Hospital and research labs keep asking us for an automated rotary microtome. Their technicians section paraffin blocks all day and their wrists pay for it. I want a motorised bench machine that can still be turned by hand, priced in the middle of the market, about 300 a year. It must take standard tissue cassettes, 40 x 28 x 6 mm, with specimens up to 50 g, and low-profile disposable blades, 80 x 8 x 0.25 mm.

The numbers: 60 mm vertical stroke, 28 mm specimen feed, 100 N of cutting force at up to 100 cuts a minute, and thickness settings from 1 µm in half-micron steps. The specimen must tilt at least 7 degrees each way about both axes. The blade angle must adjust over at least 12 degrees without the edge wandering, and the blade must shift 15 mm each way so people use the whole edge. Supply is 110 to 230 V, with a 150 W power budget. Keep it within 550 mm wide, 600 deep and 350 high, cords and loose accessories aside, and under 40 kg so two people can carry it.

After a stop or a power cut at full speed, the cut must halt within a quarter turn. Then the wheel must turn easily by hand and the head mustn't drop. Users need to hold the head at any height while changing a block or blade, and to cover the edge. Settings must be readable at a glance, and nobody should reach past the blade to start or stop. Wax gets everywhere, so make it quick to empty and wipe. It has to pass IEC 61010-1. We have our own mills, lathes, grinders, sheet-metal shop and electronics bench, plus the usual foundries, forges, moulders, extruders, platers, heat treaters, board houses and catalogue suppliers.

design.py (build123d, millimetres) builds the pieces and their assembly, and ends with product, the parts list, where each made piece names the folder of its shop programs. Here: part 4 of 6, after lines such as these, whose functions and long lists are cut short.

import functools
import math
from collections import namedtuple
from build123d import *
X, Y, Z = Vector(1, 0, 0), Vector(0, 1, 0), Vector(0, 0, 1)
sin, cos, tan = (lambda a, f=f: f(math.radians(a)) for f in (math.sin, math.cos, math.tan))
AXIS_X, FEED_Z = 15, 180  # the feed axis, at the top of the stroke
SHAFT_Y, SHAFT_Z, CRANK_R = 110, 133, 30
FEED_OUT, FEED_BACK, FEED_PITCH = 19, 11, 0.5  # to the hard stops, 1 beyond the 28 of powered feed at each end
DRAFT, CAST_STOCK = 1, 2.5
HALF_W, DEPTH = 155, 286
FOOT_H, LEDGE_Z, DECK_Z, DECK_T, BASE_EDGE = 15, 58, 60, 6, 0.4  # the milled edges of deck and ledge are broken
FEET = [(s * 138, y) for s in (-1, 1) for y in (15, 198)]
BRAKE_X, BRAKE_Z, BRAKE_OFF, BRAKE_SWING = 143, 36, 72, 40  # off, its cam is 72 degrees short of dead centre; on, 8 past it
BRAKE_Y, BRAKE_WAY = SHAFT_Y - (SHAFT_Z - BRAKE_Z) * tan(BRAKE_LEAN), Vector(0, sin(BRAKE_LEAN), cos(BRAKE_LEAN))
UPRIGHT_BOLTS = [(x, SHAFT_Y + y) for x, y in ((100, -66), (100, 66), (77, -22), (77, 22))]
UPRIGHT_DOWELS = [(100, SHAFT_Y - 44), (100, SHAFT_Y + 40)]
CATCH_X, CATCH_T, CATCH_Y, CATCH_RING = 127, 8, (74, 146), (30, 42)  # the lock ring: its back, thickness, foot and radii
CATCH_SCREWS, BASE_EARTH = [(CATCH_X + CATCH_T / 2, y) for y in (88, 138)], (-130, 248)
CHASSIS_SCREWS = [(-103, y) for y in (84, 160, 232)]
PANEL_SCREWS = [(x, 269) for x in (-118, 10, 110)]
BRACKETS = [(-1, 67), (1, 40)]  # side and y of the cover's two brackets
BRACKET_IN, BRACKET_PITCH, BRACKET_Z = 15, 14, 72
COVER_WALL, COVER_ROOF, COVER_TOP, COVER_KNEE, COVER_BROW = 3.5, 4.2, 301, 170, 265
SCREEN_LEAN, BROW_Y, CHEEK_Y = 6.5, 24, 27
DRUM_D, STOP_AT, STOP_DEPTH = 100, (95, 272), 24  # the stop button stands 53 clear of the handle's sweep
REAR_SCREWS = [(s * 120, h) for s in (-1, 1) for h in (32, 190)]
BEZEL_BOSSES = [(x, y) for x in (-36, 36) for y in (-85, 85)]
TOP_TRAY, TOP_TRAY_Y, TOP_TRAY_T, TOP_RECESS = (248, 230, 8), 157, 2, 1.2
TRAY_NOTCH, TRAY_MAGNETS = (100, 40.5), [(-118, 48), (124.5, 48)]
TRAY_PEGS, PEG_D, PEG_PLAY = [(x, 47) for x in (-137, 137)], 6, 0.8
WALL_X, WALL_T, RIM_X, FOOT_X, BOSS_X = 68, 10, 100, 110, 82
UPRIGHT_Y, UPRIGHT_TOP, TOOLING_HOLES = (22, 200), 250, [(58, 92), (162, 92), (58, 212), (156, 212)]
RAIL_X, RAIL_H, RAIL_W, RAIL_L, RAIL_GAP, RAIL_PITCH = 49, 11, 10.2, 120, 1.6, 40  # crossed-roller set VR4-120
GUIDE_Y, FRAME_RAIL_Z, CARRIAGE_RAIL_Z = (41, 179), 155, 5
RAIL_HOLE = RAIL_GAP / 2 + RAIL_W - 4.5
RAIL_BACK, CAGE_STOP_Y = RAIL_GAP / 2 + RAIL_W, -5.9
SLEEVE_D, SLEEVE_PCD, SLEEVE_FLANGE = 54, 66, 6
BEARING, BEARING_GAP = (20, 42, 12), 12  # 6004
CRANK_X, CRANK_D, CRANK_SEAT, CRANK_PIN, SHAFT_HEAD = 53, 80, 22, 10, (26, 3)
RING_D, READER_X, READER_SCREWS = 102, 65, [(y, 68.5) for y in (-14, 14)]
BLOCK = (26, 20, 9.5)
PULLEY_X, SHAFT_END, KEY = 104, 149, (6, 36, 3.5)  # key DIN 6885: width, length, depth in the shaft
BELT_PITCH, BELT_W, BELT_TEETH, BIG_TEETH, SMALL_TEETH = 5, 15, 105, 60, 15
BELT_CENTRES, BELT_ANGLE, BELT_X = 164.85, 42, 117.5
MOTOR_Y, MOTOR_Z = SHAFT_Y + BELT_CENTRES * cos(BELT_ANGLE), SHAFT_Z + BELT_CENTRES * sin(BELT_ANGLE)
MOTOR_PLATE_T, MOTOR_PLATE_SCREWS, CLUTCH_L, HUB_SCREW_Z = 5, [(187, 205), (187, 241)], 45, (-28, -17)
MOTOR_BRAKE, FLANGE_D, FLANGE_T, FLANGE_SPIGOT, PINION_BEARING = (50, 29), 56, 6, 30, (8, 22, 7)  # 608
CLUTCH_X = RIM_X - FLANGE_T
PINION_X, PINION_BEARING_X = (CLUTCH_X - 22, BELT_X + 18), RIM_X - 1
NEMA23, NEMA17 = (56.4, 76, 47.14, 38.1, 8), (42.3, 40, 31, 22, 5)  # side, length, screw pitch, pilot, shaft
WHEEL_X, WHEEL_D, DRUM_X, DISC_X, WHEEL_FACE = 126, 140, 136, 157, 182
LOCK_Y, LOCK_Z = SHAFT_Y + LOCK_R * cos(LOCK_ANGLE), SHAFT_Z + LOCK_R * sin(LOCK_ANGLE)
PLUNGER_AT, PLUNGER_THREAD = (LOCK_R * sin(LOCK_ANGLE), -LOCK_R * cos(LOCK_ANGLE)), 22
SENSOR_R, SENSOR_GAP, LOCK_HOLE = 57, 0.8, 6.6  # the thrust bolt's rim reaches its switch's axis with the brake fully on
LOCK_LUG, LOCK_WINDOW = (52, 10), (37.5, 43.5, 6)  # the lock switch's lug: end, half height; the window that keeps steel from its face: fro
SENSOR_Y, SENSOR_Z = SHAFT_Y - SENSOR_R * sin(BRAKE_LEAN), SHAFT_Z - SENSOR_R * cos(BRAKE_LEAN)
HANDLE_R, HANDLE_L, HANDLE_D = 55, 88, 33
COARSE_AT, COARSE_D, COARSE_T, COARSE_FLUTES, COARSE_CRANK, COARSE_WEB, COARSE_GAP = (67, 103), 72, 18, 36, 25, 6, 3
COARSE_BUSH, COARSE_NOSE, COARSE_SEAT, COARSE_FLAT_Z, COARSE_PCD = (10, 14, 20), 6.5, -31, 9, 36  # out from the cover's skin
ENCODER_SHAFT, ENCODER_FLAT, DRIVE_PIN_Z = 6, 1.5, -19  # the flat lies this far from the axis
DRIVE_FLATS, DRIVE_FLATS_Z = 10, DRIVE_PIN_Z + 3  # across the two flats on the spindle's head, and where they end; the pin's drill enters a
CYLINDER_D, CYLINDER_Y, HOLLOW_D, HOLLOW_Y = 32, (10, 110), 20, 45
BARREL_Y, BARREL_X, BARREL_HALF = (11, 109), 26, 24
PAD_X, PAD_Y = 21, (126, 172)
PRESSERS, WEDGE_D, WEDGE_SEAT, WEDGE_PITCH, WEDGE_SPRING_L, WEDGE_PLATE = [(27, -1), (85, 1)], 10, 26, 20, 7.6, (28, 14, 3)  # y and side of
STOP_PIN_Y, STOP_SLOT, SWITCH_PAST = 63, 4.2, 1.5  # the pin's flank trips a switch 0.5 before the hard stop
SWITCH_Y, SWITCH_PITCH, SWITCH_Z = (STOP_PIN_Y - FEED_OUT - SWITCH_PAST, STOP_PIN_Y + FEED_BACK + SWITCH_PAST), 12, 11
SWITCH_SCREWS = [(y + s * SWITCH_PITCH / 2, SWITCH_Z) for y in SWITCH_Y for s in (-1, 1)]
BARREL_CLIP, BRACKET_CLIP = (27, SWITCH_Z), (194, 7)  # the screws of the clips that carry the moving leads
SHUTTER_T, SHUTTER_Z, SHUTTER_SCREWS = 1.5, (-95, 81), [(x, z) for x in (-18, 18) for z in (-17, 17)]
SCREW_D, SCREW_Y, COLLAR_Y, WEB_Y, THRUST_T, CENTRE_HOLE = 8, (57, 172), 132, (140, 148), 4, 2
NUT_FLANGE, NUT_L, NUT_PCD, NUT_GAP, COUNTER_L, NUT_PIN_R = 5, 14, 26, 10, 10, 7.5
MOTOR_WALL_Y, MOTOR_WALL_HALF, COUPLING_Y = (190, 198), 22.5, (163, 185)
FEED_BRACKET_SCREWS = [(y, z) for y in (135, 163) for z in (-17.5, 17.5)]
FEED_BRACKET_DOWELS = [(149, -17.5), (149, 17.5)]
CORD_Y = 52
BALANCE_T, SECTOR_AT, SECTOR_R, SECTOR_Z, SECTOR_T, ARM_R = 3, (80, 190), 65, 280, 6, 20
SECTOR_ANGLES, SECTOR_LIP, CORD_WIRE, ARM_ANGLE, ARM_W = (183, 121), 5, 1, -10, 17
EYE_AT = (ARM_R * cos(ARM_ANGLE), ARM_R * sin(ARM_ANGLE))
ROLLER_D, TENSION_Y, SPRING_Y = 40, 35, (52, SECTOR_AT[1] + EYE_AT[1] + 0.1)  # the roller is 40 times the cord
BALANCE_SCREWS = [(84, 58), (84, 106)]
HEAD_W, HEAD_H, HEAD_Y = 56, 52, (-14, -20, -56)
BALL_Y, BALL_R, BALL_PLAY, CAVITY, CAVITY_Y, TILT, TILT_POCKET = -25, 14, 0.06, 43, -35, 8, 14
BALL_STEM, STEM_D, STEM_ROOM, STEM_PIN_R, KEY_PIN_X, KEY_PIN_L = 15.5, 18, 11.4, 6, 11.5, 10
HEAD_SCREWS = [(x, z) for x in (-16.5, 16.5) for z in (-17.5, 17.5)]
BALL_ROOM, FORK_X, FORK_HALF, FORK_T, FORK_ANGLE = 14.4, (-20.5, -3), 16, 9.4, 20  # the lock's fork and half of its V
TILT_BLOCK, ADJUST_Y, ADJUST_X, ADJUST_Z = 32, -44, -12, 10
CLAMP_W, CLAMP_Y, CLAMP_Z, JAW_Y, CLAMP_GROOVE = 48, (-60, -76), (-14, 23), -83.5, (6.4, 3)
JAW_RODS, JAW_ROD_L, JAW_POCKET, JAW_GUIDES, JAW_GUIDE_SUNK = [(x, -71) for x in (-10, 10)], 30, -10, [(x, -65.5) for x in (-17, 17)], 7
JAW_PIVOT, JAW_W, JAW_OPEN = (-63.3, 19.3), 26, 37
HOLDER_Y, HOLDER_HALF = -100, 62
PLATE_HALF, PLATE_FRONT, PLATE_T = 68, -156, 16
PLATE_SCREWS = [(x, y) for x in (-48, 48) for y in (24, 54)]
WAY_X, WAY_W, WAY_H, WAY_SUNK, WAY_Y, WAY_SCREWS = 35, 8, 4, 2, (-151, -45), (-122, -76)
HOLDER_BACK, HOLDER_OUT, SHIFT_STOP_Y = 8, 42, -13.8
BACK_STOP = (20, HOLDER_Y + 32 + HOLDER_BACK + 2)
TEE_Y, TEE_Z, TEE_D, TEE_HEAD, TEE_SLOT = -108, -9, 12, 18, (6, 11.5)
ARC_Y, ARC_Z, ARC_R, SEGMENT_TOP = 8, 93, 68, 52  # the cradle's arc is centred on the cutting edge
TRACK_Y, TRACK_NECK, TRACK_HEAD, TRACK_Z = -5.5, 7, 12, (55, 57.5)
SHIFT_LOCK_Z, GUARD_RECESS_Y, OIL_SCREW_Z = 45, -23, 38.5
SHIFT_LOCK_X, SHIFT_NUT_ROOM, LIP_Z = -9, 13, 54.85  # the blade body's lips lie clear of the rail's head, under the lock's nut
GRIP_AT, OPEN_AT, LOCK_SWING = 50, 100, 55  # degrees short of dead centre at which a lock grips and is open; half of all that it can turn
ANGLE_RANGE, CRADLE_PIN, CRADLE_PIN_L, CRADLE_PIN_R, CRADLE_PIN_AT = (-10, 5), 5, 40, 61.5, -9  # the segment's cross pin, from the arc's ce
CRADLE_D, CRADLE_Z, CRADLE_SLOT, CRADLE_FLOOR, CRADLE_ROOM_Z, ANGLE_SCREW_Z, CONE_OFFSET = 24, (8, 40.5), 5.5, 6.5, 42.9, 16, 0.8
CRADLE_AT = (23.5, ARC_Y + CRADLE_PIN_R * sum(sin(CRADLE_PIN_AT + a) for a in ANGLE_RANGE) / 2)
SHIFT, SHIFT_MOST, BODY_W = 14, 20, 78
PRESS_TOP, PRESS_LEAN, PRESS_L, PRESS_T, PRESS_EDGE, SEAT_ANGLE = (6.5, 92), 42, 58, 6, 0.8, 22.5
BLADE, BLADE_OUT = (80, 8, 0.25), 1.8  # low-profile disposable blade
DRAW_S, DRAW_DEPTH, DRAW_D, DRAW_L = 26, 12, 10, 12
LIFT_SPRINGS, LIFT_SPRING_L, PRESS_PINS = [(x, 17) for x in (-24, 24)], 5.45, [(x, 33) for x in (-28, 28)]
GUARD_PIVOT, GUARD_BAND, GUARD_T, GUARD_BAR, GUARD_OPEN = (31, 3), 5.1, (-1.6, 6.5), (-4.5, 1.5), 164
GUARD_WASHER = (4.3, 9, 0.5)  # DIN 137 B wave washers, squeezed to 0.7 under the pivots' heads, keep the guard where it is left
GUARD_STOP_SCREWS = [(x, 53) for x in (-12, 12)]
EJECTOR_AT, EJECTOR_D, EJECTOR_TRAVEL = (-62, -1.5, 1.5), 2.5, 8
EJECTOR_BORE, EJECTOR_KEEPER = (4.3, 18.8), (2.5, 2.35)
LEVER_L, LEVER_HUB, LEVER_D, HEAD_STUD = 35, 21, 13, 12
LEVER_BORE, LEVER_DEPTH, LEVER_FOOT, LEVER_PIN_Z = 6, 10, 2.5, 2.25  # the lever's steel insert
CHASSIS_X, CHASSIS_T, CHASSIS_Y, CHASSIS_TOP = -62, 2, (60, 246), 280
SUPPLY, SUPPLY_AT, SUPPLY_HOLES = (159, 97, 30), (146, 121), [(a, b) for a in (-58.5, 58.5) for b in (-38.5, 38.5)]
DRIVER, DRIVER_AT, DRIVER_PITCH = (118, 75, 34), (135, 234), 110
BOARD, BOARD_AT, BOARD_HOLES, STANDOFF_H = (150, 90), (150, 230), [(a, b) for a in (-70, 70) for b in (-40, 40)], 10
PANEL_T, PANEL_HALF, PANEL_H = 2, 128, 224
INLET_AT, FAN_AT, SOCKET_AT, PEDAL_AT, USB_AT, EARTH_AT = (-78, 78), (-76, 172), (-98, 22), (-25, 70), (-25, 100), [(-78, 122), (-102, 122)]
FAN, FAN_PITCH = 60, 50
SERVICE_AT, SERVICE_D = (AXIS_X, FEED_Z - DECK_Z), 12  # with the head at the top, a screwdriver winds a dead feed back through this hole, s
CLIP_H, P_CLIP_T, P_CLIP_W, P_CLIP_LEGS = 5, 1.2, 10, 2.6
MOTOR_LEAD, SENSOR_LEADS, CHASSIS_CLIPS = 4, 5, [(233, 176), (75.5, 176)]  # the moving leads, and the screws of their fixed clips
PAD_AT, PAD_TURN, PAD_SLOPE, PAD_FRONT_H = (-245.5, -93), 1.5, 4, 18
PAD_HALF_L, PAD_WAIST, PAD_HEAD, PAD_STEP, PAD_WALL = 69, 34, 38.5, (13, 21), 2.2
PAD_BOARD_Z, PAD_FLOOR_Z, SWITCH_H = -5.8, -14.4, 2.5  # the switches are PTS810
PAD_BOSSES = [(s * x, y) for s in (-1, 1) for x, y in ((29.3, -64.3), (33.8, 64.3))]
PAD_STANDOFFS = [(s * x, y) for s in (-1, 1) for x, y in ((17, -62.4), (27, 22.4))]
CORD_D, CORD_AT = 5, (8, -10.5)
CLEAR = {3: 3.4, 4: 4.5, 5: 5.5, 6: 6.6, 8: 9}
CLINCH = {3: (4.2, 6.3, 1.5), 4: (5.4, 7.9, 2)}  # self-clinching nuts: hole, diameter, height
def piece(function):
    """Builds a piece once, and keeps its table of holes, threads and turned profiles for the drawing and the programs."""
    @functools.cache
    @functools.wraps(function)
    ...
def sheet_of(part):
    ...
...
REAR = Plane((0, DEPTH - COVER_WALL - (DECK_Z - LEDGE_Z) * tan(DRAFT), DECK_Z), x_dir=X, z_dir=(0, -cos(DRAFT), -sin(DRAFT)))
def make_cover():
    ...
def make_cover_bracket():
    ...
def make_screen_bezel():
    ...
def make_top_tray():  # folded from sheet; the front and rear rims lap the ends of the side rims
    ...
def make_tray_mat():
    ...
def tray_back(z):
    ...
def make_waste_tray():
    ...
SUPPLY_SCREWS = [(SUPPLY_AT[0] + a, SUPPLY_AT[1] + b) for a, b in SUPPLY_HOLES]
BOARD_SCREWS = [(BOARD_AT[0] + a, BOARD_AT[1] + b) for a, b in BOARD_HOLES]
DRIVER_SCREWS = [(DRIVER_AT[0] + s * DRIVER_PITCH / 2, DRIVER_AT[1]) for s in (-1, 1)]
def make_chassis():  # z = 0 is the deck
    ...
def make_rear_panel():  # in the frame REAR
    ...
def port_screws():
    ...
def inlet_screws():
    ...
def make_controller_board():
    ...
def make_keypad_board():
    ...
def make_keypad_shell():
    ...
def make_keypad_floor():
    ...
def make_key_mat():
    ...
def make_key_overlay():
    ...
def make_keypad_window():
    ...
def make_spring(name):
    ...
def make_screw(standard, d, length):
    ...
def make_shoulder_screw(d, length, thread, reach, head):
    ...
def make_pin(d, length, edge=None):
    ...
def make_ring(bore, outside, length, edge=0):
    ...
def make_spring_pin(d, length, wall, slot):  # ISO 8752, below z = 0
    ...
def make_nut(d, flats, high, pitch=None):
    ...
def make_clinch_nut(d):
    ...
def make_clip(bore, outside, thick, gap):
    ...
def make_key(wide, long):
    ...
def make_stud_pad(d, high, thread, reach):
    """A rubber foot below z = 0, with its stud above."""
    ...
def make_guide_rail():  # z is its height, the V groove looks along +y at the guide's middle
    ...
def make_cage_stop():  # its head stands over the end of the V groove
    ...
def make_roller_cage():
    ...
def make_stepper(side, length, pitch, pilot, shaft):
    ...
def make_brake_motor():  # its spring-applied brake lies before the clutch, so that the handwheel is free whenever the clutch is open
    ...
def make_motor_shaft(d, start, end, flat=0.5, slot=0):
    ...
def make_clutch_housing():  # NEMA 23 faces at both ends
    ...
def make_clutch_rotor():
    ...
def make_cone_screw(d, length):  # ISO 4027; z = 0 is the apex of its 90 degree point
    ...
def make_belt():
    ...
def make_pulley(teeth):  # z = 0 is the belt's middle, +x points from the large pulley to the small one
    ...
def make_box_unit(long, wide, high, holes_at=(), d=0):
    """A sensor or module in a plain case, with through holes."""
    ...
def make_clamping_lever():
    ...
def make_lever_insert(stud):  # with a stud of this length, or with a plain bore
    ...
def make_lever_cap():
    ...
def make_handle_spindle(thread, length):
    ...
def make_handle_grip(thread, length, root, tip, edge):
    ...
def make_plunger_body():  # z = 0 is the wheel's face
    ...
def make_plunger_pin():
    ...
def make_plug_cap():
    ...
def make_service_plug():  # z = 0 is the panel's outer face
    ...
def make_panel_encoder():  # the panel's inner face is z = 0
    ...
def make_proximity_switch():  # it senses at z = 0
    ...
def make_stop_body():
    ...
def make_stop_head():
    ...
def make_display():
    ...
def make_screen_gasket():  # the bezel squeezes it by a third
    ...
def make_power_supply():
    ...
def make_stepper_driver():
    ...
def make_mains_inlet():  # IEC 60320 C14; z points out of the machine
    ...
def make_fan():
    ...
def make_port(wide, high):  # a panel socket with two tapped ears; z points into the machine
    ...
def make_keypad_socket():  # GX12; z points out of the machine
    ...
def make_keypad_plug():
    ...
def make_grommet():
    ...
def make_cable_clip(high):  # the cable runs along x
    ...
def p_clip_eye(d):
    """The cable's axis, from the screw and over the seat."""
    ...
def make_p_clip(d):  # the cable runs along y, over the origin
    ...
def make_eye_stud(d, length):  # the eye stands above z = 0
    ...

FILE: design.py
@piece
def make_blade():  # in the frame SEAT
    long, high, thick = BLADE
    with BuildPart() as blade:
        prism(X, -long / 2, long / 2, [(-BLADE_OUT, thick / 2), (0.4 - BLADE_OUT, 0), (high - BLADE_OUT, 0), (high - BLADE_OUT, thick), (0.4 - BLADE_OUT, thick)])
    return blade.part


# ================================================================ Fasteners

CAP, BUTTON, GRUB, TAPPING = "ISO4762", "ISO7380", "ISO4026", "TAPPING"
SCREWS = {
    "Plate screw": (CAP, 8, 20), "Upright bolt": (CAP, 8, 25), "Sleeve screw": (CAP, 5, 16), "Rail screw": (CAP, 4, 14), "Preload screw": (GRUB, 4, 10),
    "Reader screw": (CAP, 3, 16), "Wheel screw": (CAP, 8, 25), "Motor plate screw": (CAP, 5, 16), "Drive screw": (CAP, 5, 12), "Pulley screw": (GRUB, 4, 5), "Hub screw": (GRUB, 4, 8), "Key plug": (GRUB, 4, 5), "Shift stop screw": (GRUB, 3, 8),
    "Catch screw": (CAP, 5, 20), "Clutch screw": (CAP, 5, 20), "Long keeper": (GRUB, 3, 6), "Short keeper": (GRUB, 3, 4), "Nut screw": (CAP, 3, 10), "Wedge plate screw": (CAP, 3, 8),
    "Switch screw": (CAP, 3, 12), "Clip screw": (BUTTON, 4, 8), "Feed bracket screw": (CAP, 4, 12), "Feed motor screw": (CAP, 3, 45), "Shutter screw": (BUTTON, 3, 6), "Balancer screw": (CAP, 6, 10),
    "T-piece screw": (GRUB, 5, 12), "Mount screw": (BUTTON, 6, 25), "Housing screw": (CAP, 4, 16), "Clamp screw": (CAP, 6, 40), "Spring plug": (GRUB, 6, 5), "Way screw": (CAP, 3, 10),
    "Boss screw": (BUTTON, 4, 10), "Guard stop screw": (BUTTON, 3, 5), "Oil screw": (BUTTON, 4, 6), "Coarse wheel screw": (GRUB, 4, 8), "Deck screw": (CAP, 4, 8),
    "Cover screw": (BUTTON, 4, 8), "Supply screw": (BUTTON, 3, 4), "Board screw": (BUTTON, 3, 6), "Driver screw": (CAP, 4, 8), "Fan screw": (BUTTON, 4, 10),
    "Socket screw": (BUTTON, 3, 8), "Earth screw": (BUTTON, 4, 6), "Bezel screw": (TAPPING, 2.9, 9.5), "Keypad screw": (TAPPING, 2.9, 9.5),
}
PINS = {"Upright dowel": (6, 20), "Bracket dowel": (4, 10), "Stop pin": (4, 22), "Nut pin": (2, 20), "Mount dowel": (3, 10), "Key pin": (3, KEY_PIN_L), "Stem pin": (3, 8), "Holder stop pin": (4, 12), "Jaw pin": (3, 40), "Pressure plate pin": (3, 8),
        "Jaw guide": (4, 26), "Guard pin": (2, 6), "Cord pin": (2, 6), "Drive pin": (2, DRIVE_FLATS), "Shoe pin": (3, 14), "Cradle pin": (CRADLE_PIN, CRADLE_PIN_L), "Tray peg": (PEG_D, 24)}


def screws(name, points, out, frame=Location()):
    """Copies of a screw with their heads on the points, facing out."""
    return [frame * place(p, out) * make_screw(*SCREWS[name]) for p in points]


def pins(name, points, along, frame=Location()):
    return [frame * place(p, along) * make_pin(*PINS[name]) for p in points]


def threads_of(part):
    sheet = sheet_of(part)
    inside = [(h, h.at + h.along * (h.counter[1] if h.counter else 0)) for h in sheet.holes if h.kind == "tap"]
    return [{"male": False, "d": h.d, "pitch": h.pitch, "from": list(mouth), "to": list(h.at + h.along * h.depth)} for h, mouth in inside] + [
        {"male": True, "d": t.d, "pitch": t.pitch, "from": [0, 0, t.start], "to": [0, 0, t.end]} for t in sheet.threads]


# Plugs of the controller board, in its own plane
PLUGS = {
    "Cutting power": (54, -38), "Front limit": (34, -38), "Rear limit": (19, -38), "Feed motor": (-22, -38), "Supply": (-52, -38),
    "Cutting steps": (68, -22), "Coarse wheel": (68, -2), "Screen": (68, 20), "Reader": (0, 38), "Stop": (-18, 38), "USB": (-36, 38), "Pedal": (-54, 38),
    "Brake": (-68, -25), "Clutch": (-68, -11), "Keypad": (-68, 5), "Fan": (-68, 22), "Lock": (6, -38), "Motor brake": (16, 38),
}

if __name__ == "__main__":
    # ---- Where the sub-assemblies stand
    SHAFT = place((0, SHAFT_Y, SHAFT_Z), X, Z)
    TO_MOTOR = (0, cos(BELT_ANGLE), sin(BELT_ANGLE))
    drive_at = lambda x, way=TO_MOTOR: place((x, MOTOR_Y, MOTOR_Z), X, way)
    BELT, MOTOR_FACE = place((BELT_X, SHAFT_Y, SHAFT_Z), X, TO_MOTOR), CLUTCH_X - CLUTCH_L
    PLUNGER, HANDLE = SHAFT * Pos(*PLUNGER_AT, WHEEL_FACE), SHAFT * Pos(HANDLE_R, 0, WHEEL_FACE)
    BOLT, lock_switch_at = place((BRAKE_X, BRAKE_Y, BRAKE_Z), BRAKE_WAY, X) * Pos(0, 0, BOLT_FOOT), lambda y, way: place((CATCH_X + CATCH_T / 2, y, LOCK_Z), way, Z)
    BRAKE = place((HALF_W, BRAKE_Y, BRAKE_Z), X, BRAKE_WAY) * Rot(0, 0, BRAKE_OFF)
    CARRIAGE = Pos(AXIS_X, 0, FEED_Z)
    FEED = CARRIAGE * ALONG_FEED
    FEED_MOTOR = CARRIAGE * place((0, MOTOR_WALL_Y[1], 0), -Y, -Z)
    UNDER, OVER = (CARRIAGE * place((0, y, 0), Z * side, Y) for y, side in PRESSERS)
    NUT_END = CYLINDER_Y[1] - NUT_L - NUT_GAP
    ROLLER = place((ROLLER_TAB_X + BALANCE_T, *ROLLER_AT), X)
    SECTOR, CORD_END = Pos(*SECTOR_AT, SECTOR_Z), Pos(*SECTOR_AT, SECTOR_Z) * place((*ray(SECTOR_R, SECTOR_ANGLES[1]), 0), (*ray(1, SECTOR_ANGLES[1] - 90), 0))
    TOP_ADJUSTER, SIDE_ADJUSTER = CARRIAGE * Pos(ADJUST_X, ADJUST_Y, 0), CARRIAGE * place((0, ADJUST_Y, ADJUST_Z), X)
    BALL_LOCK = CARRIAGE * place((FORK_X[0] + 0.02 - HEAD_STUD, BALL_Y, 0), -X, (0, -sin(45), -cos(45)))
    PLATE, HOLDER = Pos(AXIS_X, 0, LEDGE_Z), Pos(AXIS_X, HOLDER_Y, LEDGE_Z)
    HOLDER_LOCK = PLATE * place((-PLATE_HALF, TEE_Y, TEE_Z), -X, -Z) * Rot(0, 0, -GRIP_AT)
    SHIFT_LOCK, SHIFT_BOLT = HOLDER * place((-HOLDER_HALF, TRACK_Y, SHIFT_LOCK_Z), -X, -Z) * Rot(0, 0, GRIP_AT), HOLDER * Pos(SHIFT_LOCK_X, TRACK_Y, 0)
    BODY = HOLDER * Pos(SHIFT, 0, 0)
    FACE = BODY * PRESS.location
    EJECTOR = FACE * place(EJECTOR_AT, X)
    ANGLE_LOCK = HOLDER * place((CRADLE_AT[0] + (CRADLE_D - CONE_SEAT) / 2 + CONE_OFFSET, CRADLE_AT[1], ANGLE_SCREW_Z), X)
    BLADE_LOCK = BODY * place(CAM + X * BODY_W / 2, X, PRESS.z_dir) * Rot(0, 0, GRIP_AT)
    INSERTS = [at * Pos(0, 0, cam.shoulder) * Rot(0, 0, cam.flat_at) for at, cam in ((HOLDER_LOCK, LONG_CAM), (SHIFT_LOCK, SHIFT_CAM), (BLADE_LOCK, BLADE_CAM), (BRAKE, BRAKE_CAM))]
    LEVERS = [place((at * Pos(0, 0, LEVER_FOOT)).position, Plane(at).z_dir, (0, sin(lean), cos(lean))) for at, lean in zip(INSERTS, (48, 30, 30, -90 - BRAKE_SWING))]
    CROSS_PINS = [at * place((5, 0, LEVER_PIN_Z), X) for at in INSERTS]
    RAILS = [place((x, y, z), way, Z * s) for x, z, way in ((RAIL_X + RAIL_H, FRAME_RAIL_Z, -X), (RAIL_X, FEED_Z + CARRIAGE_RAIL_Z, X)) for y, s in zip(GUIDE_Y, (1, -1))]
    GLASS, PANEL, OUTSIDE = SCREEN.location, REAR.location, Rot(0, 180, 0)
    COARSE, STOP = wall_plane(-1, *COARSE_AT).location, wall_plane(1, *STOP_AT).location
    CRANK = COARSE * Pos(COARSE_CRANK, 0, COARSE_GAP + COARSE_T)
    BRACKET_AT = [Pos(side * (HALF_W - COVER_WALL - 0.05), y, DECK_Z) * Rot(0, 0, 90 - 90 * side) for side, y in BRACKETS]
    BRACKET_HOLES = [at * place((0, 0, 0), (cos(DRAFT), 0, sin(DRAFT)), Y) * Pos(0, BRACKET_Z - DECK_Z, 0) for at in BRACKET_AT]
    LEFT_FACE = CHASSIS_X - CHASSIS_T
    EARTHS = [PANEL * Pos(x, h, PANEL_T + CLINCH[4][2]) for x, h in EARTH_AT] + [Pos(*BASE_EARTH, DECK_Z)]  # the base's paint is masked here
    CLIPS = [place((10, 240, DECK_Z), Z, (cos(16), -sin(16), 0)), place((WALL_X, 140, 230), -X, -Y),
             *[place((x, y, COVER_TOP - COVER_ROOF), -Z, way) for x, y, way in ((-100, 228, X), (25, 258, X), (131, 195, -Y))]]
    MOTOR_CLIPS = [place((CHASSIS_X, *CHASSIS_CLIPS[0]), X, -Y), CARRIAGE * place((-MOTOR_WALL_HALF, *BRACKET_CLIP), -X, -Y)]
    SENSOR_CLIPS = [place((CHASSIS_X, *CHASSIS_CLIPS[1]), X, -Y), CARRIAGE * place((-BARREL_X, *BARREL_CLIP), -X, -Y)]
    CONTROLLER = place((CHASSIS_X - STANDOFF_H, *BOARD_AT), -X, -Y)
    KEYPAD = Pos(*PAD_AT, PAD_FRONT_H * cos(PAD_SLOPE) + PAD_HALF_L * sin(PAD_SLOPE)) * Rot(0, 0, PAD_TURN) * Rot(PAD_SLOPE, 0, 0)
    GROMMET = KEYPAD * place((CORD_AT[0], PAD_HALF_L + 0.45, CORD_AT[1]), Y)
    TRAY_Z = COVER_TOP - TOP_RECESS
    rail_points = lambda x, side, middle: on(X, x, [(y + s * side * RAIL_HOLE, z) for y, s in zip(GUIDE_Y, (1, -1)) for z in rail_heights(middle)])

    # ---- Bought units
    foot, angle_screw = make_stud_pad(20, FOOT_H, 6, 18), make_cone_screw(8, 30)
    cutting_motor, feed_motor = make_brake_motor(), make_stepper(*NEMA17)
    reader = make_box_unit(36, 23, 10, tuple((y, 5) for y, _ in READER_SCREWS), CLEAR[3])
    limit_sensor = make_box_unit(18, 12, 6, ((-SWITCH_PITCH / 2, 2), (SWITCH_PITCH / 2, 2)), CLEAR[3])
    roller_screw, guard_screw, jaw_rod = make_shoulder_screw(6, 20, 5, 9.5, 10), make_shoulder_screw(4, 6, 3, 7, 7), make_shoulder_screw(4, JAW_ROD_L, 3, 7, 7)
    cord_eye, tension_stud = make_eye_stud(4, 8), make_eye_stud(5, 16)
    handle_spindle, crank_spindle = make_handle_spindle(8, HANDLE_L), make_handle_spindle(6, 44)
    stop_nut, socket_nut = make_nut(16, 19, 4, 1), make_nut(12, 15, 3, 1)
    pedal_socket, usb_socket = make_port(19.2, 10.8), make_port(14.6, 7.6)

    assembly = Compound(children=[
        # Base and brake
        Location() * make_base(),  # Base-1
        *[Pos(x, y, FOOT_H) * foot for x, y in FEET],  # Foot
        *pins("Tray peg", on(Y, -12, TRAY_PEGS), Y),  # Tray peg
        BRAKE * make_brake_eccentric(),  # Brake eccentric-1
        BOLT * make_thrust_bolt(),  # Thrust bolt-1
        BOLT * Pos(0, 0, BOLT_FLOOR) * make_spring("Brake spring"),  # Brake spring-1
        BOLT * make_brake_shoe(),  # Brake shoe-1
        *pins("Shoe pin", [(0, -7, BOLT_PIN_Z)], Y, BOLT),  # Shoe pin
        BOLT * Pos(0, 0, SHOE_Z[1]) * make_pin(11, LINING_T, 0.2),  # Brake lining-1
        place((CATCH_X, SHAFT_Y, SHAFT_Z), X, Y) * make_lock_ring(),  # Lock ring-1
        *screws("Catch screw", on(Z, DECK_Z - 12.5, CATCH_SCREWS), -Z),  # Catch screw

        place((BRAKE_X - 7 - SENSOR_GAP, SENSOR_Y, SENSOR_Z), X) * make_proximity_switch(),  # Brake switch-1
        lock_switch_at(LOCK_Y + 3 + SENSOR_GAP, -Y) * make_proximity_switch(),  # Lock switch-1
        *[at * make_nut(5, 8, 2.5, 0.5) for at in (place((CATCH_X, SENSOR_Y, SENSOR_Z), -X), lock_switch_at(SHAFT_Y + LOCK_LUG[0], Y))],  # Switch nut
        *screws("Long keeper", [(HALF_W - keeper_depth(*BRAKE_CAM[1:3]), BRAKE_Y, BRAKE_Z - 10)], -Z),  # Long keeper
        *[at * make_clamping_lever() for at in LEVERS],  # Clamping lever
        *[at * make_lever_cap() for at in LEVERS],  # Lever cap
        *[at * make_lever_insert(0) for at in INSERTS],  # Lever insert
        *[at * make_spring_pin(2, 10, 0.4, 0.24) for at in CROSS_PINS],  # Lever pin
        # Upright and main shaft
        Location() * make_upright(),  # Upright-1
        *pins("Upright dowel", on(Z, DECK_Z - 10, UPRIGHT_DOWELS), Z),  # Upright dowel
        *screws("Upright bolt", on(Z, DECK_Z - 12.5, UPRIGHT_BOLTS), -Z),  # Upright bolt
        *[at * make_guide_rail() for at in RAILS[:2]],  # Frame rail
        *[at * make_guide_rail() for at in RAILS[2:]],  # Carriage rail
        *[place((at * Pos(0, CAGE_STOP_Y, RAIL_H / 2)).position + way * RAIL_L / 2, way) * make_cage_stop() for way in (-Z, Z) for at in RAILS],  # Cage stop
        *[place((RAIL_X, y, (FRAME_RAIL_Z + FEED_Z + CARRIAGE_RAIL_Z) / 2), X, Z) * make_roller_cage() for y in GUIDE_Y],  # Roller cage
        *screws("Rail screw", rail_points(RAIL_X + 4.2, -1, FRAME_RAIL_Z), -X), *screws("Rail screw", rail_points(RAIL_X + RAIL_H - 4.2, 1, FEED_Z + CARRIAGE_RAIL_Z), X),  # Rail screw
        *screws("Preload screw", on(Y, GUIDE_Y[1] + RAIL_BACK + 10, [(RAIL_X + RAIL_H - 4.5, z) for z in rail_heights(FRAME_RAIL_Z)]), Y),  # Preload screw
        SHAFT * make_bearing_sleeve(),  # Bearing sleeve-1
        *screws("Sleeve screw", on(Z, BOSS_X + SLEEVE_FLANGE, circle_of(SLEEVE_PCD / 2, 4, 45)), Z, SHAFT),  # Sleeve screw
        *[SHAFT * Pos(0, 0, WALL_X + k * (BEARING[2] + BEARING_GAP)) * make_ring(BEARING[0], 27, BEARING[2]) for k in (0, 1)],  # Bearing inner ring
        *[SHAFT * Pos(0, 0, WALL_X + k * (BEARING[2] + BEARING_GAP)) * make_ring(27, BEARING[1], BEARING[2], 0.3) for k in (0, 1)],  # Bearing outer ring
        SHAFT * Pos(0, 0, WALL_X + BEARING[2]) * make_inner_spacer(),  # Inner spacer-1
        SHAFT * Pos(0, 0, WALL_X + BEARING[2]) * make_outer_spacer(),  # Outer spacer-1
        SHAFT * Pos(0, 0, PULLEY_X + 0.05) * make_clip(36.3, 44.5, 1.75, 7.1),  # Circlip-1
        SHAFT * make_main_shaft(),  # Main shaft-1
        SHAFT * make_crank_disc(),  # Crank disc-1
        SHAFT * Pos(CRANK_R, 0, CRANK_X - 9) * make_pin(CRANK_PIN, 20),  # Crank pin-1
        SHAFT * Pos(CRANK_R, 0, CRANK_X - 0.3 - BLOCK[2]) * make_link_block(),  # Link block-1
        SHAFT * Pos(0, 0, READER_X - 10) * make_ring(CRANK_D + 0.04, RING_D, 10),  # Encoder ring-1
        place((READER_X - 10, SHAFT_Y, SHAFT_Z + READER_SCREWS[0][1] - 5), X, Y) * reader,  # Encoder reader-1
        *screws("Reader screw", on(X, READER_X - 10, [(SHAFT_Y + y, SHAFT_Z + z) for y, z in READER_SCREWS]), -X),  # Reader screw
        SHAFT * Pos(BEARING[0] / 2 - KEY[2], 0, KEY_X) * make_key(*KEY[:2]),  # Shaft key-1
        SHAFT * make_handwheel(),  # Handwheel-1
        SHAFT * Pos(0, 0, DISC_X) * make_ring(8.4, 23, 4),  # Wheel washer-1
        *screws("Wheel screw", [(0, 0, DISC_X + 4)], Z, SHAFT),  # Wheel screw
        SHAFT * Pos(0, 0, WHEEL_FACE) * make_plug_cap(),  # Wheel cap-1
        HANDLE * handle_spindle,  # Handle spindle-1
        HANDLE * make_handle_grip(8, HANDLE_L, 22, HANDLE_D, 8),  # Handle grip-1
        PLUNGER * make_plunger_body(),  # Plunger body-1
        PLUNGER * make_plunger_pin(),  # Plunger pin-1
        # Cutting drive
        BELT * make_pulley(BIG_TEETH),  # Large pulley-1
        BELT * make_belt(),  # Belt-1
        drive_at(BELT_X) * make_pulley(SMALL_TEETH),  # Small pulley-1
        *screws("Pulley screw", [(8.5, 0, BELT_W / 2 + 6.5)], X, drive_at(BELT_X)),  # Pulley screw
        drive_at(RIM_X, Y) * make_motor_plate(),  # Motor plate-1
        *[place(p, X) * make_ring(5.3, 10, 1) for p in on(X, RIM_X + MOTOR_PLATE_T, MOTOR_PLATE_SCREWS)],  # Motor plate washer
        *screws("Motor plate screw", on(X, RIM_X + MOTOR_PLATE_T + 1, MOTOR_PLATE_SCREWS), X),  # Motor plate screw
        drive_at(0, Y) * make_pinion_flange(),  # Pinion flange-1
        drive_at(PINION_BEARING_X) * make_ring(PINION_BEARING[0], 12, PINION_BEARING[2]),  # Pinion bearing inner ring-1
        drive_at(PINION_BEARING_X) * make_ring(12, *PINION_BEARING[1:], 0.3),  # Pinion bearing outer ring-1
        drive_at(0) * make_pinion_shaft(),  # Pinion shaft-1
        drive_at(CLUTCH_X, Y) * make_clutch_housing(),  # Clutch housing-1
        drive_at(CLUTCH_X) * make_clutch_rotor(),  # Clutch rotor-1
        *screws("Hub screw", [(11.5, 0, z) for z in HUB_SCREW_Z], X, drive_at(CLUTCH_X)),  # Hub screw
        drive_at(MOTOR_FACE, -Z) * cutting_motor,  # Cutting motor-1
        drive_at(MOTOR_FACE) * make_motor_shaft(NEMA23[4], 1 - NEMA23[1], 21),  # Cutting motor shaft-1
        *screws("Clutch screw", on(X, RIM_X + MOTOR_PLATE_T, square_of(NEMA23[2], MOTOR_Y, MOTOR_Z)), X),  # Clutch screw
        *screws("Drive screw", on(X, MOTOR_FACE - 5, square_of(NEMA23[2], MOTOR_Y, MOTOR_Z)), -X),  # Drive screw
        # Carriage and feed
        CARRIAGE * make_carriage(),  # Carriage-1
        FEED * make_feed_cylinder(),  # Feed cylinder-1
        FEED * Pos(0, 0, BARREL_Y[0]) * make_ring(CYLINDER_D - 1, 38, 2.5),  # Felt wiper-1
        CARRIAGE * place((0, BARREL_Y[0], 0), -Y, X) * make_slot_shutter(),  # Slot shutter-1
        *screws("Shutter screw", on(Y, BARREL_Y[0] - SHUTTER_T, SHUTTER_SCREWS), -Y, CARRIAGE),  # Shutter screw
        UNDER * make_guide_pad(),  # Guide pad-1
        OVER * make_wedge(),  # Wedge-1
        *[at * Pos(0, 0, WEDGE_SEAT - WEDGE_SPRING_L) * make_spring("Wedge spring") for at in (UNDER, OVER)],  # Wedge spring
        *[at * Pos(0, 0, WEDGE_SEAT) * make_wedge_plate() for at in (UNDER, OVER)],  # Wedge plate
        *[s for at in (UNDER, OVER) for s in screws("Wedge plate screw", on(Z, WEDGE_SEAT + WEDGE_PLATE[2], circle_of(WEDGE_PITCH / 2, 2)), Z, at)],  # Wedge plate screw
        *[CARRIAGE * place((-BARREL_X, y, SWITCH_Z - 2), -X, -Y) * limit_sensor for y in SWITCH_Y],  # Limit sensor
        *screws("Switch screw", on(X, -BARREL_X - 6, SWITCH_SCREWS), -X, CARRIAGE),  # Switch screw
        *pins("Stop pin", [(-HOLLOW_D / 2 - 0.3, STOP_PIN_Y, 0)], -X, CARRIAGE),  # Stop pin
        FEED * make_feed_screw(),  # Feed screw-1
        FEED * Pos(0, 0, CYLINDER_Y[1]) * make_feed_nut(),  # Feed nut-1
        FEED * Pos(0, 0, NUT_END) * make_spring("Nut spring"),  # Nut spring-1
        FEED * Pos(0, 0, NUT_END - COUNTER_L) * make_counter_nut(),  # Counter nut-1
        *pins("Nut pin", [(NUT_PIN_R, 0, NUT_END - 5)], Z, FEED),  # Nut pin
        *screws("Nut screw", on(Z, CYLINDER_Y[1] + NUT_FLANGE, circle_of(NUT_PCD / 2, 3)), Z, FEED),  # Nut screw
        CARRIAGE * make_feed_bracket(),  # Feed bracket-1
        *screws("Feed bracket screw", on(X, PAD_X - 6, FEED_BRACKET_SCREWS), -X, CARRIAGE),  # Feed bracket screw
        *pins("Bracket dowel", on(X, PAD_X - 5, FEED_BRACKET_DOWELS), X, CARRIAGE),  # Bracket dowel
        FEED * Pos(0, 0, WEB_Y[0]) * make_ring(SCREW_D + 0.02, 12, 8, 0.3),  # Screw bush-1
        *[FEED * Pos(0, 0, y) * make_ring(SCREW_D + 0.02, 21, THRUST_T) for y in (WEB_Y[0] - THRUST_T, WEB_Y[1])],  # Thrust bearing
        FEED * Pos(0, 0, WEB_Y[1] + THRUST_T) * make_nut(SCREW_D, 13, 4, FEED_PITCH),  # Lock nut-1
        FEED * Pos(0, 0, COUPLING_Y[0]) * make_ring(NEMA17[4], 19, COUPLING_Y[1] - COUPLING_Y[0], 0.4),  # Coupling-1
        FEED_MOTOR * feed_motor,  # Feed motor-1
        FEED_MOTOR * make_motor_shaft(NEMA17[4], -NEMA17[1] - 10, 24, 0.5, 1),  # Feed motor shaft-1
        *screws("Feed motor screw", on(Z, -NEMA17[1], square_of(NEMA17[2])), -Z, FEED_MOTOR),  # Feed motor screw
        # Balancer
        CARRIAGE * Pos(0, CORD_Y, BARREL_HALF + 0.6) * cord_eye,  # Cord eye-1
        Pos(0, 0, UPRIGHT_TOP) * make_balancer_plate(),  # Balancer plate-1
        *screws("Balancer screw", on(Z, BALANCE_Z, BALANCE_SCREWS), Z),  # Balancer screw
        Pos(*SECTOR_AT, BALANCE_Z) * make_sector_post(),  # Sector post-1
        SECTOR * make_sector_lever(),  # Sector lever-1
        *[SECTOR * Pos(x, y, -SECTOR_T / 2) * make_ring(8.02, 12, SECTOR_T, 0.3) for x, y in ((0, 0), EYE_AT)],  # Sector bush
        SECTOR * Pos(*EYE_AT, 0) * make_spring_eye(),  # Spring eye-1
        SECTOR * Pos(*EYE_AT, -SECTOR_T / 2 - 0.95) * make_clip(7.6, 10.6, 0.8, 1.5),  # Eye circlip-1
        *pins("Cord pin", [(*CORD_KEEPER, -SECTOR_T / 2)], Z, SECTOR),  # Cord pin
        CORD_END * make_ring(CORD_WIRE, 4, 6),  # Cord sleeve-1
        Pos(*SECTOR_AT, SECTOR_Z + SECTOR_T / 2 + 0.15) * make_clip(6, 12, 0.7, 5.3),  # Sector clip-1
        ROLLER * Pos(0, 0, 0.1) * make_cord_roller(),  # Cord roller-1
        ROLLER * roller_screw,  # Roller screw-1
        place((ROLLER_TAB_X, *ROLLER_AT), -X) * make_nut(5, 8, 4.7),  # Roller nut-1
        place((SPRING_X, SPRING_Y[0], SECTOR_Z), Y) * make_spring("Balancer spring"),  # Balancer spring-1
        place((SPRING_X, SPRING_Y[0] - 7.2, SECTOR_Z), Y, X) * tension_stud,  # Tension stud-1
        *[place((SPRING_X, y, SECTOR_Z), way) * make_nut(5, 8, 4.7) for y, way in ((TENSION_Y + BALANCE_T, Y), (TENSION_Y, -Y))],  # Tension nut
        # Specimen head
        CARRIAGE * make_head_mount(),  # Head mount-1
        *screws("Mount screw", [(0, HEAD_Y[1] + 21, 0)], -Y, CARRIAGE),  # Mount screw
        *pins("Mount dowel", [(0, CYLINDER_Y[0] - 5, -12)], Y, CARRIAGE),  # Mount dowel
        CARRIAGE * make_head_housing(),  # Head housing-1
        *screws("Housing screw", on(Y, CAVITY_Y + 4.2, HEAD_SCREWS), -Y, CARRIAGE),  # Housing screw
        CARRIAGE * place((0, BALL_Y, 0), -Y, X) * make_head_ball(),  # Head ball-1
        CARRIAGE * place((0, BALL_Y, 0), -Y, X) * make_ball_fork(),  # Ball fork-1
        *pins("Key pin", [(KEY_PIN_X, BALL_Y, 0)], X, CARRIAGE),  # Key pin
        *screws("Key plug", [(KEY_PIN_X + KEY_PIN_L + 5.05, BALL_Y, 0)], X, CARRIAGE),  # Key plug
        *pins("Stem pin", [(STEM_PIN_R, BALL_Y - BALL_STEM + 5, 0)], -Y, CARRIAGE),  # Stem pin
        CARRIAGE * make_tilt_block(),  # Tilt block-1
        TOP_ADJUSTER * Pos(0, 0, HEAD_H / 2) * make_adjuster_collar(),  # Blue collar-1
        SIDE_ADJUSTER * Pos(0, 0, HEAD_W / 2) * make_adjuster_collar(),  # Side collar-1
        *[at * Pos(0, 0, TILT_BLOCK / 2) * make_tilt_adjuster() for at in (TOP_ADJUSTER, SIDE_ADJUSTER)],  # Tilt adjuster
        *[at * Pos(0, 0, -CAVITY / 2) * make_spring("Tilt spring") for at in (TOP_ADJUSTER, SIDE_ADJUSTER)],  # Tilt spring
        *[s for at in (TOP_ADJUSTER, SIDE_ADJUSTER) for s in screws("Spring plug", [(0, 0, -CAVITY / 2 - 5)], -Z, at)],  # Spring plug
        BALL_LOCK * make_lever_insert(HEAD_STUD),  # Head lever stud-1
        BALL_LOCK * Pos(0, 0, LEVER_FOOT) * make_clamping_lever(),  # Head lever-1
        BALL_LOCK * Pos(0, 0, LEVER_FOOT) * make_lever_cap(),  # Head lever cap-1
        CARRIAGE * make_clamp_body(),  # Clamp body-1
        *screws("Clamp screw", [(0, CLAMP_Y[1] + 7, 0)], -Y, CARRIAGE),  # Clamp screw
        CARRIAGE * make_clamp_lever(),  # Clamp lever-1
        *pins("Jaw pin", [(-20, *JAW_PIVOT)], X, CARRIAGE),  # Jaw pin
        CARRIAGE * make_clamp_jaw(),  # Clamp jaw-1
        *pins("Jaw guide", on(Z, CLAMP_Z[0] - JAW_GUIDE_SUNK, JAW_GUIDES), Z, CARRIAGE),  # Jaw guide
        *[CARRIAGE * Pos(x, y, CLAMP_Z[0]) * jaw_rod for x, y in JAW_RODS],  # Jaw rod
        *[CARRIAGE * Pos(x, y, JAW_POCKET) * make_spring("Jaw spring") for x, y in JAW_RODS],  # Jaw spring
        # Blade holder
        PLATE * make_holder_plate(),  # Holder plate-1
        *screws("Plate screw", on(Z, -8.5, PLATE_SCREWS), Z, PLATE),  # Plate screw
        *[PLATE * Pos(x, 0, 0) * make_holder_rail() for x in (-WAY_X, WAY_X)],  # Holder rail
        *screws("Way screw", on(Z, WAY_H - 3.2, [(x, y) for x in (-WAY_X, WAY_X) for y in WAY_SCREWS]), Z, PLATE),  # Way screw
        *pins("Holder stop pin", [(*BACK_STOP, -7)], Z, PLATE),  # Holder stop pin
        PLATE * Pos(0, TEE_Y, 0) * make_t_piece(),  # T-piece-1
        *screws("T-piece screw", [(0, TEE_Y, TEE_Z + cam_height(LONG_CAM, 180 - GRIP_AT) + 12.03)], Z, PLATE),  # T-piece screw
        HOLDER_LOCK * make_holder_eccentric(),  # Holder eccentric-1
        *screws("Short keeper", [(keeper_depth(*LONG_CAM[1:3]) - PLATE_HALF, TEE_Y, -PLATE_T)], -Z, PLATE), *screws("Short keeper", [BLADE_KEEPER + BACK.z_dir * (BLADE_CAM.tip / 2 + 3)], BACK.z_dir, BODY), *screws("Short keeper", [(keeper_depth(*SHIFT_CAM[1:3]) - HOLDER_HALF, TRACK_Y + SHIFT_CAM.tip / 2 + 3, SHIFT_LOCK_Z)], Y, HOLDER),  # Short keeper
        HOLDER * make_holder_base(),  # Holder base-1
        HOLDER * make_holder_segment(),  # Holder segment-1
        SHIFT_LOCK * make_shift_eccentric(),  # Shift eccentric-1
        SHIFT_BOLT * make_shift_nut(),  # Shift nut-1
        *screws("Oil screw", [(0, GUARD_RECESS_Y, OIL_SCREW_Z)], -Y, HOLDER),  # Oil screw
        *screws("Shift stop screw", [(0, SHIFT_STOP_Y, SEGMENT_TOP - 6.2)], -Z, HOLDER),  # Shift stop screw
        HOLDER * Pos(*CRADLE_AT, 0) * make_cradle_bolt(),  # Cradle bolt-1
        *pins("Cradle pin", [(CRADLE_AT[0] - CRADLE_PIN_L / 2, *tick(CRADLE_PIN_AT, CRADLE_PIN_R)[0])], X, HOLDER),  # Cradle pin
        ANGLE_LOCK * angle_screw,  # Angle screw-1
        BODY * make_blade_body(),  # Blade body-1
        BLADE_LOCK * make_blade_eccentric(),  # Blade eccentric-1
        BODY * SEAT.location * make_blade(),  # Blade-1
        FACE * make_pressure_plate(),  # Pressure plate-1
        *[at * make_drawbolt() for at in (FACE * Pos(0, DRAW_S, PRESS_T), SHIFT_BOLT * place((0, 0, SHIFT_NUT_Z), -Z, X))],  # Drawbolt
        *pins("Pressure plate pin", on(Z, PRESS_T - 3.5, PRESS_PINS), Z, FACE),  # Pressure plate pin
        *[at * make_spring("Lift spring") for at in [FACE * Pos(x, s, PRESS_T) for x, s in LIFT_SPRINGS] + [SHIFT_BOLT * Pos(0, 0, SHIFT_SPRING_Z)]],  # Lift spring
        FACE * make_blade_guard(),  # Blade guard-1
        EJECTOR * make_ejector(),  # Ejector-1
        EJECTOR * Pos(0, 0, EJECTOR_COLLAR[1]) * make_spring("Ejector spring"),  # Ejector spring-1
        *pins("Guard pin", [(EJECTOR_AT[0] + EJECTOR_KEEPER[0], GUARD_BAR[0], EJECTOR_AT[2] + EJECTOR_KEEPER[1])], Y, FACE),  # Guard pin
        *[FACE * place((s * BODY_W / 2, *GUARD_PIVOT), X * s) * guard_screw for s in (-1, 1)],  # Guard screw
        *[FACE * place((s * (GUARD_IN + GUARD_BAND), *GUARD_PIVOT), X * s) * make_ring(*GUARD_WASHER) for s in (-1, 1)],  # Guard washer
        FACE * Pos(0, 0, PRESS_T) * make_guard_stop(),  # Guard stop-1
        *screws("Guard stop screw", on(Z, PRESS_T + 2, GUARD_STOP_SCREWS), Z, FACE),  # Guard stop screw
        # Electrics
        Pos(CHASSIS_X, 0, DECK_Z) * make_chassis(),  # Chassis-1
        *screws("Deck screw", on(Z, DECK_Z + CHASSIS_T, CHASSIS_SCREWS) + on(Z, DECK_Z + PANEL_T, PANEL_SCREWS) + on(Z, DECK_Z + 2, bracket_screws()), Z),  # Deck screw
        place((LEFT_FACE, *SUPPLY_AT), -X, Y) * make_power_supply(),  # Power supply-1
        *screws("Supply screw", on(X, CHASSIS_X, SUPPLY_SCREWS), X),  # Supply screw
        place((CHASSIS_X, *DRIVER_AT), X, Y) * make_stepper_driver(),  # Stepper driver-1
        *screws("Driver screw", on(X, CHASSIS_X + 3, DRIVER_SCREWS), X),  # Driver screw
        *[place(p, -X) * make_ring(3, 4.2, STANDOFF_H) for p in on(X, CHASSIS_X, BOARD_SCREWS)],  # Board standoff
        CONTROLLER * make_controller_board(),  # Controller board-1
        *screws("Board screw", on(Z, 1.6, BOARD_HOLES), Z, CONTROLLER), *screws("Board screw", on(Z, PAD_BOARD_Z, PAD_STANDOFFS), Z, KEYPAD),  # Board screw
        PANEL * make_rear_panel(),  # Rear panel-1

        *[at * make_clinch_nut(4) for at in [PANEL * Pos(x, h, PANEL_T) for x, h in REAR_SCREWS + EARTH_AT] + [at * Pos(0, 0, -2) * OUTSIDE for at in BRACKET_HOLES] + [place(p, -X) for p in on(X, LEFT_FACE, DRIVER_SCREWS + CHASSIS_CLIPS)]],  # Clinch nut
        *[PANEL * Pos(x, h, PANEL_T) * make_clinch_nut(3) for x, h in inlet_screws()],  # Inlet nut
        *[at * make_ring(4.3, 8, 0.8) for at in EARTHS],  # Earth terminal
        *[at * Pos(0, 0, 0.8) * make_ring(4.1, 7.6, 0.9) for at in EARTHS],  # Earth washer
        *[s for at in EARTHS for s in screws("Earth screw", [(0, 0, 1.7)], Z, at)],  # Earth screw
        *[at * make_cable_clip(CLIP_H) for at in CLIPS],  # Cable clip
        *[at * Pos(p_clip_eye(MOTOR_LEAD)[0], 0, 0) * Rot(0, 0, 180) * make_p_clip(MOTOR_LEAD) for at in MOTOR_CLIPS],  # Motor lead clip
        *[at * Pos(p_clip_eye(SENSOR_LEADS)[0], 0, 0) * Rot(0, 0, 180) * make_p_clip(SENSOR_LEADS) for at in SENSOR_CLIPS],  # Sensor lead clip
        *[s for pair in zip(MOTOR_CLIPS, SENSOR_CLIPS) for at in pair for s in screws("Clip screw", [(0, 0, P_CLIP_LEGS)], Z, at)],  # Clip screw
        PANEL * Pos(*INLET_AT, 0) * OUTSIDE * make_mains_inlet(),  # Mains inlet-1
        PANEL * Pos(*SERVICE_AT, 0) * OUTSIDE * make_service_plug(),  # Service plug-1
        PANEL * Pos(*FAN_AT, PANEL_T) * make_fan(),  # Fan-1
        *screws("Fan screw", on(Z, 0, square_of(FAN_PITCH, *FAN_AT)), -Z, PANEL),  # Fan screw
        PANEL * Pos(*PEDAL_AT, PANEL_T) * pedal_socket,  # Pedal socket-1
        PANEL * Pos(*USB_AT, PANEL_T) * usb_socket,  # USB socket-1
        *screws("Socket screw", on(Z, 0, port_screws()) + on(Z, -3, inlet_screws()), -Z, PANEL),  # Socket screw
        PANEL * Pos(*SOCKET_AT, 0) * OUTSIDE * make_keypad_socket(),  # Keypad socket-1
        PANEL * Pos(*SOCKET_AT, PANEL_T) * socket_nut,  # Socket nut-1
        PANEL * Pos(*SOCKET_AT, 0) * OUTSIDE * make_keypad_plug(),  # Keypad plug-1
        # Cover and trays
        Location() * make_cover(),  # Cover-1
        *[at * make_cover_bracket() for at in BRACKET_AT],  # Cover bracket
        *screws("Cover screw", on(Z, -COVER_WALL, REAR_SCREWS), -Z, PANEL), *[s for at in BRACKET_HOLES for s in screws("Cover screw", [(0, 0, COVER_WALL + 0.05)], Z, at)],  # Cover screw
        GLASS * make_screen_bezel(),  # Screen bezel-1
        GLASS * make_display(),  # Touch screen-1
        GLASS * make_screen_gasket(),  # Screen gasket-1
        *screws("Bezel screw", on(Z, -COVER_WALL * cos(SCREEN_LEAN), BEZEL_BOSSES), -Z, GLASS),  # Bezel screw
        COARSE * make_coarse_boss(),  # Coarse boss-1
        *screws("Boss screw", on(Z, 0, circle_of(COARSE_PCD / 2, 3, 90)), Z, COARSE),  # Boss screw
        COARSE * Pos(0, 0, COARSE_NOSE - COARSE_BUSH[2]) * make_ring(COARSE_BUSH[0] + 0.02, *COARSE_BUSH[1:], 0.3),  # Coarse bush-1
        COARSE * make_coarse_spindle(),  # Coarse spindle-1
        *pins("Drive pin", [(ENCODER_FLAT + 1.08, -DRIVE_FLATS / 2, DRIVE_PIN_Z)], Y, COARSE),  # Drive pin
        COARSE * Pos(0, 0, COARSE_SEAT) * make_panel_encoder(),  # Coarse encoder-1
        COARSE * Pos(0, 0, COARSE_SEAT) * make_motor_shaft(ENCODER_SHAFT, -8.9, 16.5, ENCODER_SHAFT / 2 - ENCODER_FLAT),  # Coarse encoder shaft-1
        COARSE * Pos(0, 0, COARSE_GAP) * make_coarse_wheel(),  # Coarse wheel-1
        *screws("Coarse wheel screw", [(-7.5 - COARSE_BUSH[0] / 2, 0, COARSE_GAP + 9)], -X, COARSE),  # Coarse wheel screw
        CRANK * crank_spindle,  # Crank spindle-1
        CRANK * Pos(0, 0, -COARSE_WEB) * OUTSIDE * make_nut(6, 10, 5.2),  # Crank nut-1
        CRANK * make_handle_grip(6, 44, 18, 18, 2),  # Crank grip-1
        STOP * make_stop_body(),  # Stop button body-1
        STOP * make_stop_head(),  # Stop button head-1
        STOP * Pos(0, 0, -COVER_WALL - 4) * stop_nut,  # Stop button nut-1
        Pos(0, TOP_TRAY_Y, TRAY_Z) * make_top_tray(),  # Top tray-1
        Pos(0, TOP_TRAY_Y, TRAY_Z + TOP_TRAY_T) * make_tray_mat(),  # Tray mat-1
        Location() * make_waste_tray(),  # Waste tray-1
        *[place((x, tray_back(z), z), (0, cos(DRAFT), -sin(DRAFT))) * make_pin(12, 2, 0.2) for x, z in TRAY_MAGNETS],  # Tray magnet
        # Keypad
        KEYPAD * make_keypad_shell(),  # Keypad shell-1
        KEYPAD * Pos(0, 0, PAD_FLOOR_Z - 1) * make_keypad_floor(),  # Keypad floor-1
        *screws("Keypad screw", on(Z, PAD_FLOOR_Z - 1, PAD_BOSSES), -Z, KEYPAD),  # Keypad screw
        *[KEYPAD * Pos(x, y, PAD_FLOOR_Z - 1) * make_ring(3, 4.2, 8) for x, y in PAD_STANDOFFS],  # Keypad standoff
        KEYPAD * Pos(0, 0, PAD_BOARD_Z - 1.6) * make_keypad_board(),  # Keypad board-1
        KEYPAD * make_key_mat(),  # Key mat-1
        KEYPAD * Pos(0, 0, -0.5) * make_key_overlay(),  # Key overlay-1
        KEYPAD * Pos(0, 0, -1) * make_keypad_window(),  # Keypad window-1
        GROMMET * make_grommet(),  # Cord grommet-1
    ])

    # ---- The pieces
    IRON, STEEL, FREE, SHEET, ALLOY, BRONZE, ALU = "cast iron", "steel C45", "free-cutting steel 11SMnPb30", "galvanised steel DX51D", "alloy steel 42CrMo4", "phosphor bronze", "aluminium 6061-T6"
    IVORY, BLACK, RED = "#ddd8d0 plastic", "#151515 plastic", "#cf3a34 paint"

    def made(function, material, finish):
        threads = threads_of(function())
        return {"folder": function.__name__[5:], "material": material, "finish": finish, **({"threads": threads} if threads else {})}

    def bought(name, material, finish, grams, part=None):
        return {"bought": name, "material": material, "finish": finish, "grams": grams, **({"threads": threads_of(part)} if part else {})}

    GUIDE, LEVER = "crossed roller guide set VR4-120, 12 rollers, with end stops", "adjustable clamping lever with plain bore 6 and cross hole 2, lever 36 mm, red release cap"
    HEAD_LEVER = "adjustable clamping lever with stud M6 x 12, lever 36 mm, red release cap"
    MOTOR_23, MOTOR_17 = "NEMA stepper motor 23, 56 x 76, D shaft 8, 1.9 N m, 24 V 2.8 A, with spring-applied brake 1 N m, 24 V 5 W", "NEMA stepper motor 17, 42 x 40, through bolts, D shaft 5, slotted rear shaft, 400 steps, 0.42 N m, 24 V 1.5 A"
    CLUTCH, INDEX = "electromagnetic clutch module for NEMA 23, bores 8, 2.5 N m, 24 V 8 W", "index plunger M12x1.5, extended pin 6 x 30, travel 6, knob 20, with rest position"
    BIG_GRIP, SMALL_GRIP = "revolving taper handle 33 x 88, M8", "revolving cylindrical handle 18 x 44, M6"
    PROXIMITY = "inductive proximity switch M5 x 0.5, 18 long, range 1.5, PNP normally closed, 24 V"
    ENCODER, E_STOP = "optical panel encoder 22 mm, 100 pulses, detents of 25 N mm, 5 V, D shaft 6", "latching emergency stop switch, M16 bush, red mushroom 30, 2 NC 24 V 3 A, solder tabs"
    pieces = {
        "Base": made(make_base, IRON, "#141414 paint"),
        "Upright": made(make_upright, IRON, "grey paint"),
        "Carriage": made(make_carriage, IRON, "grey paint"),
        "Brake eccentric": made(make_brake_eccentric, ALLOY, "steel"),
        "Thrust bolt": made(make_thrust_bolt, ALLOY, "blackened steel"),
        "Brake shoe": made(make_brake_shoe, BRONZE, "bronze"),
        "Lock ring": made(make_lock_ring, STEEL, "blackened steel"),
        "Bearing sleeve": made(make_bearing_sleeve, FREE, "blackened steel"),
        "Inner spacer": made(make_inner_spacer, FREE, "blackened steel"),
        "Outer spacer": made(make_outer_spacer, FREE, "blackened steel"),
        "Main shaft": made(make_main_shaft, ALLOY, "steel"),
        "Crank disc": made(make_crank_disc, FREE, "blackened steel"),
        "Link block": made(make_link_block, BRONZE, "bronze"),
        "Handwheel": made(make_handwheel, ALU, "#ddd8d0 paint"),
        "Motor plate": made(make_motor_plate, "mild steel S235", "zinc steel"),
        "Pinion flange": made(make_pinion_flange, STEEL, "blackened steel"),
        "Pinion shaft": made(make_pinion_shaft, ALLOY, "steel"),
        "Feed cylinder": made(make_feed_cylinder, STEEL, "steel"),
        "Slot shutter": made(make_slot_shutter, "aluminium 5052-H32", "#101010 paint"),
        "Wedge": made(make_wedge, BRONZE, "bronze"),
        "Guide pad": made(make_guide_pad, BRONZE, "bronze"),
        "Wedge plate": made(make_wedge_plate, "mild steel S235", "zinc steel"),
        "Feed screw": made(make_feed_screw, ALLOY, "steel"),
        "Feed nut": made(make_feed_nut, BRONZE, "bronze"),
        "Counter nut": made(make_counter_nut, BRONZE, "bronze"),
        "Feed bracket": made(make_feed_bracket, ALU, "aluminium"),
        "Balancer plate": made(make_balancer_plate, "structural steel S355", "zinc steel"),
        "Sector post": made(make_sector_post, FREE, "zinc steel"),
        "Sector lever": made(make_sector_lever, ALU, "aluminium"),
        "Spring eye": made(make_spring_eye, ALLOY, "blackened steel"),
        "Cord roller": made(make_cord_roller, "acetal (POM)", "white plastic"),
        "Head mount": made(make_head_mount, ALU, "aluminium"),
        "Head housing": made(make_head_housing, ALU, "aluminium"),
        "Head ball": made(make_head_ball, STEEL, "steel"),
        "Ball fork": made(make_ball_fork, ALLOY, "blackened steel"),
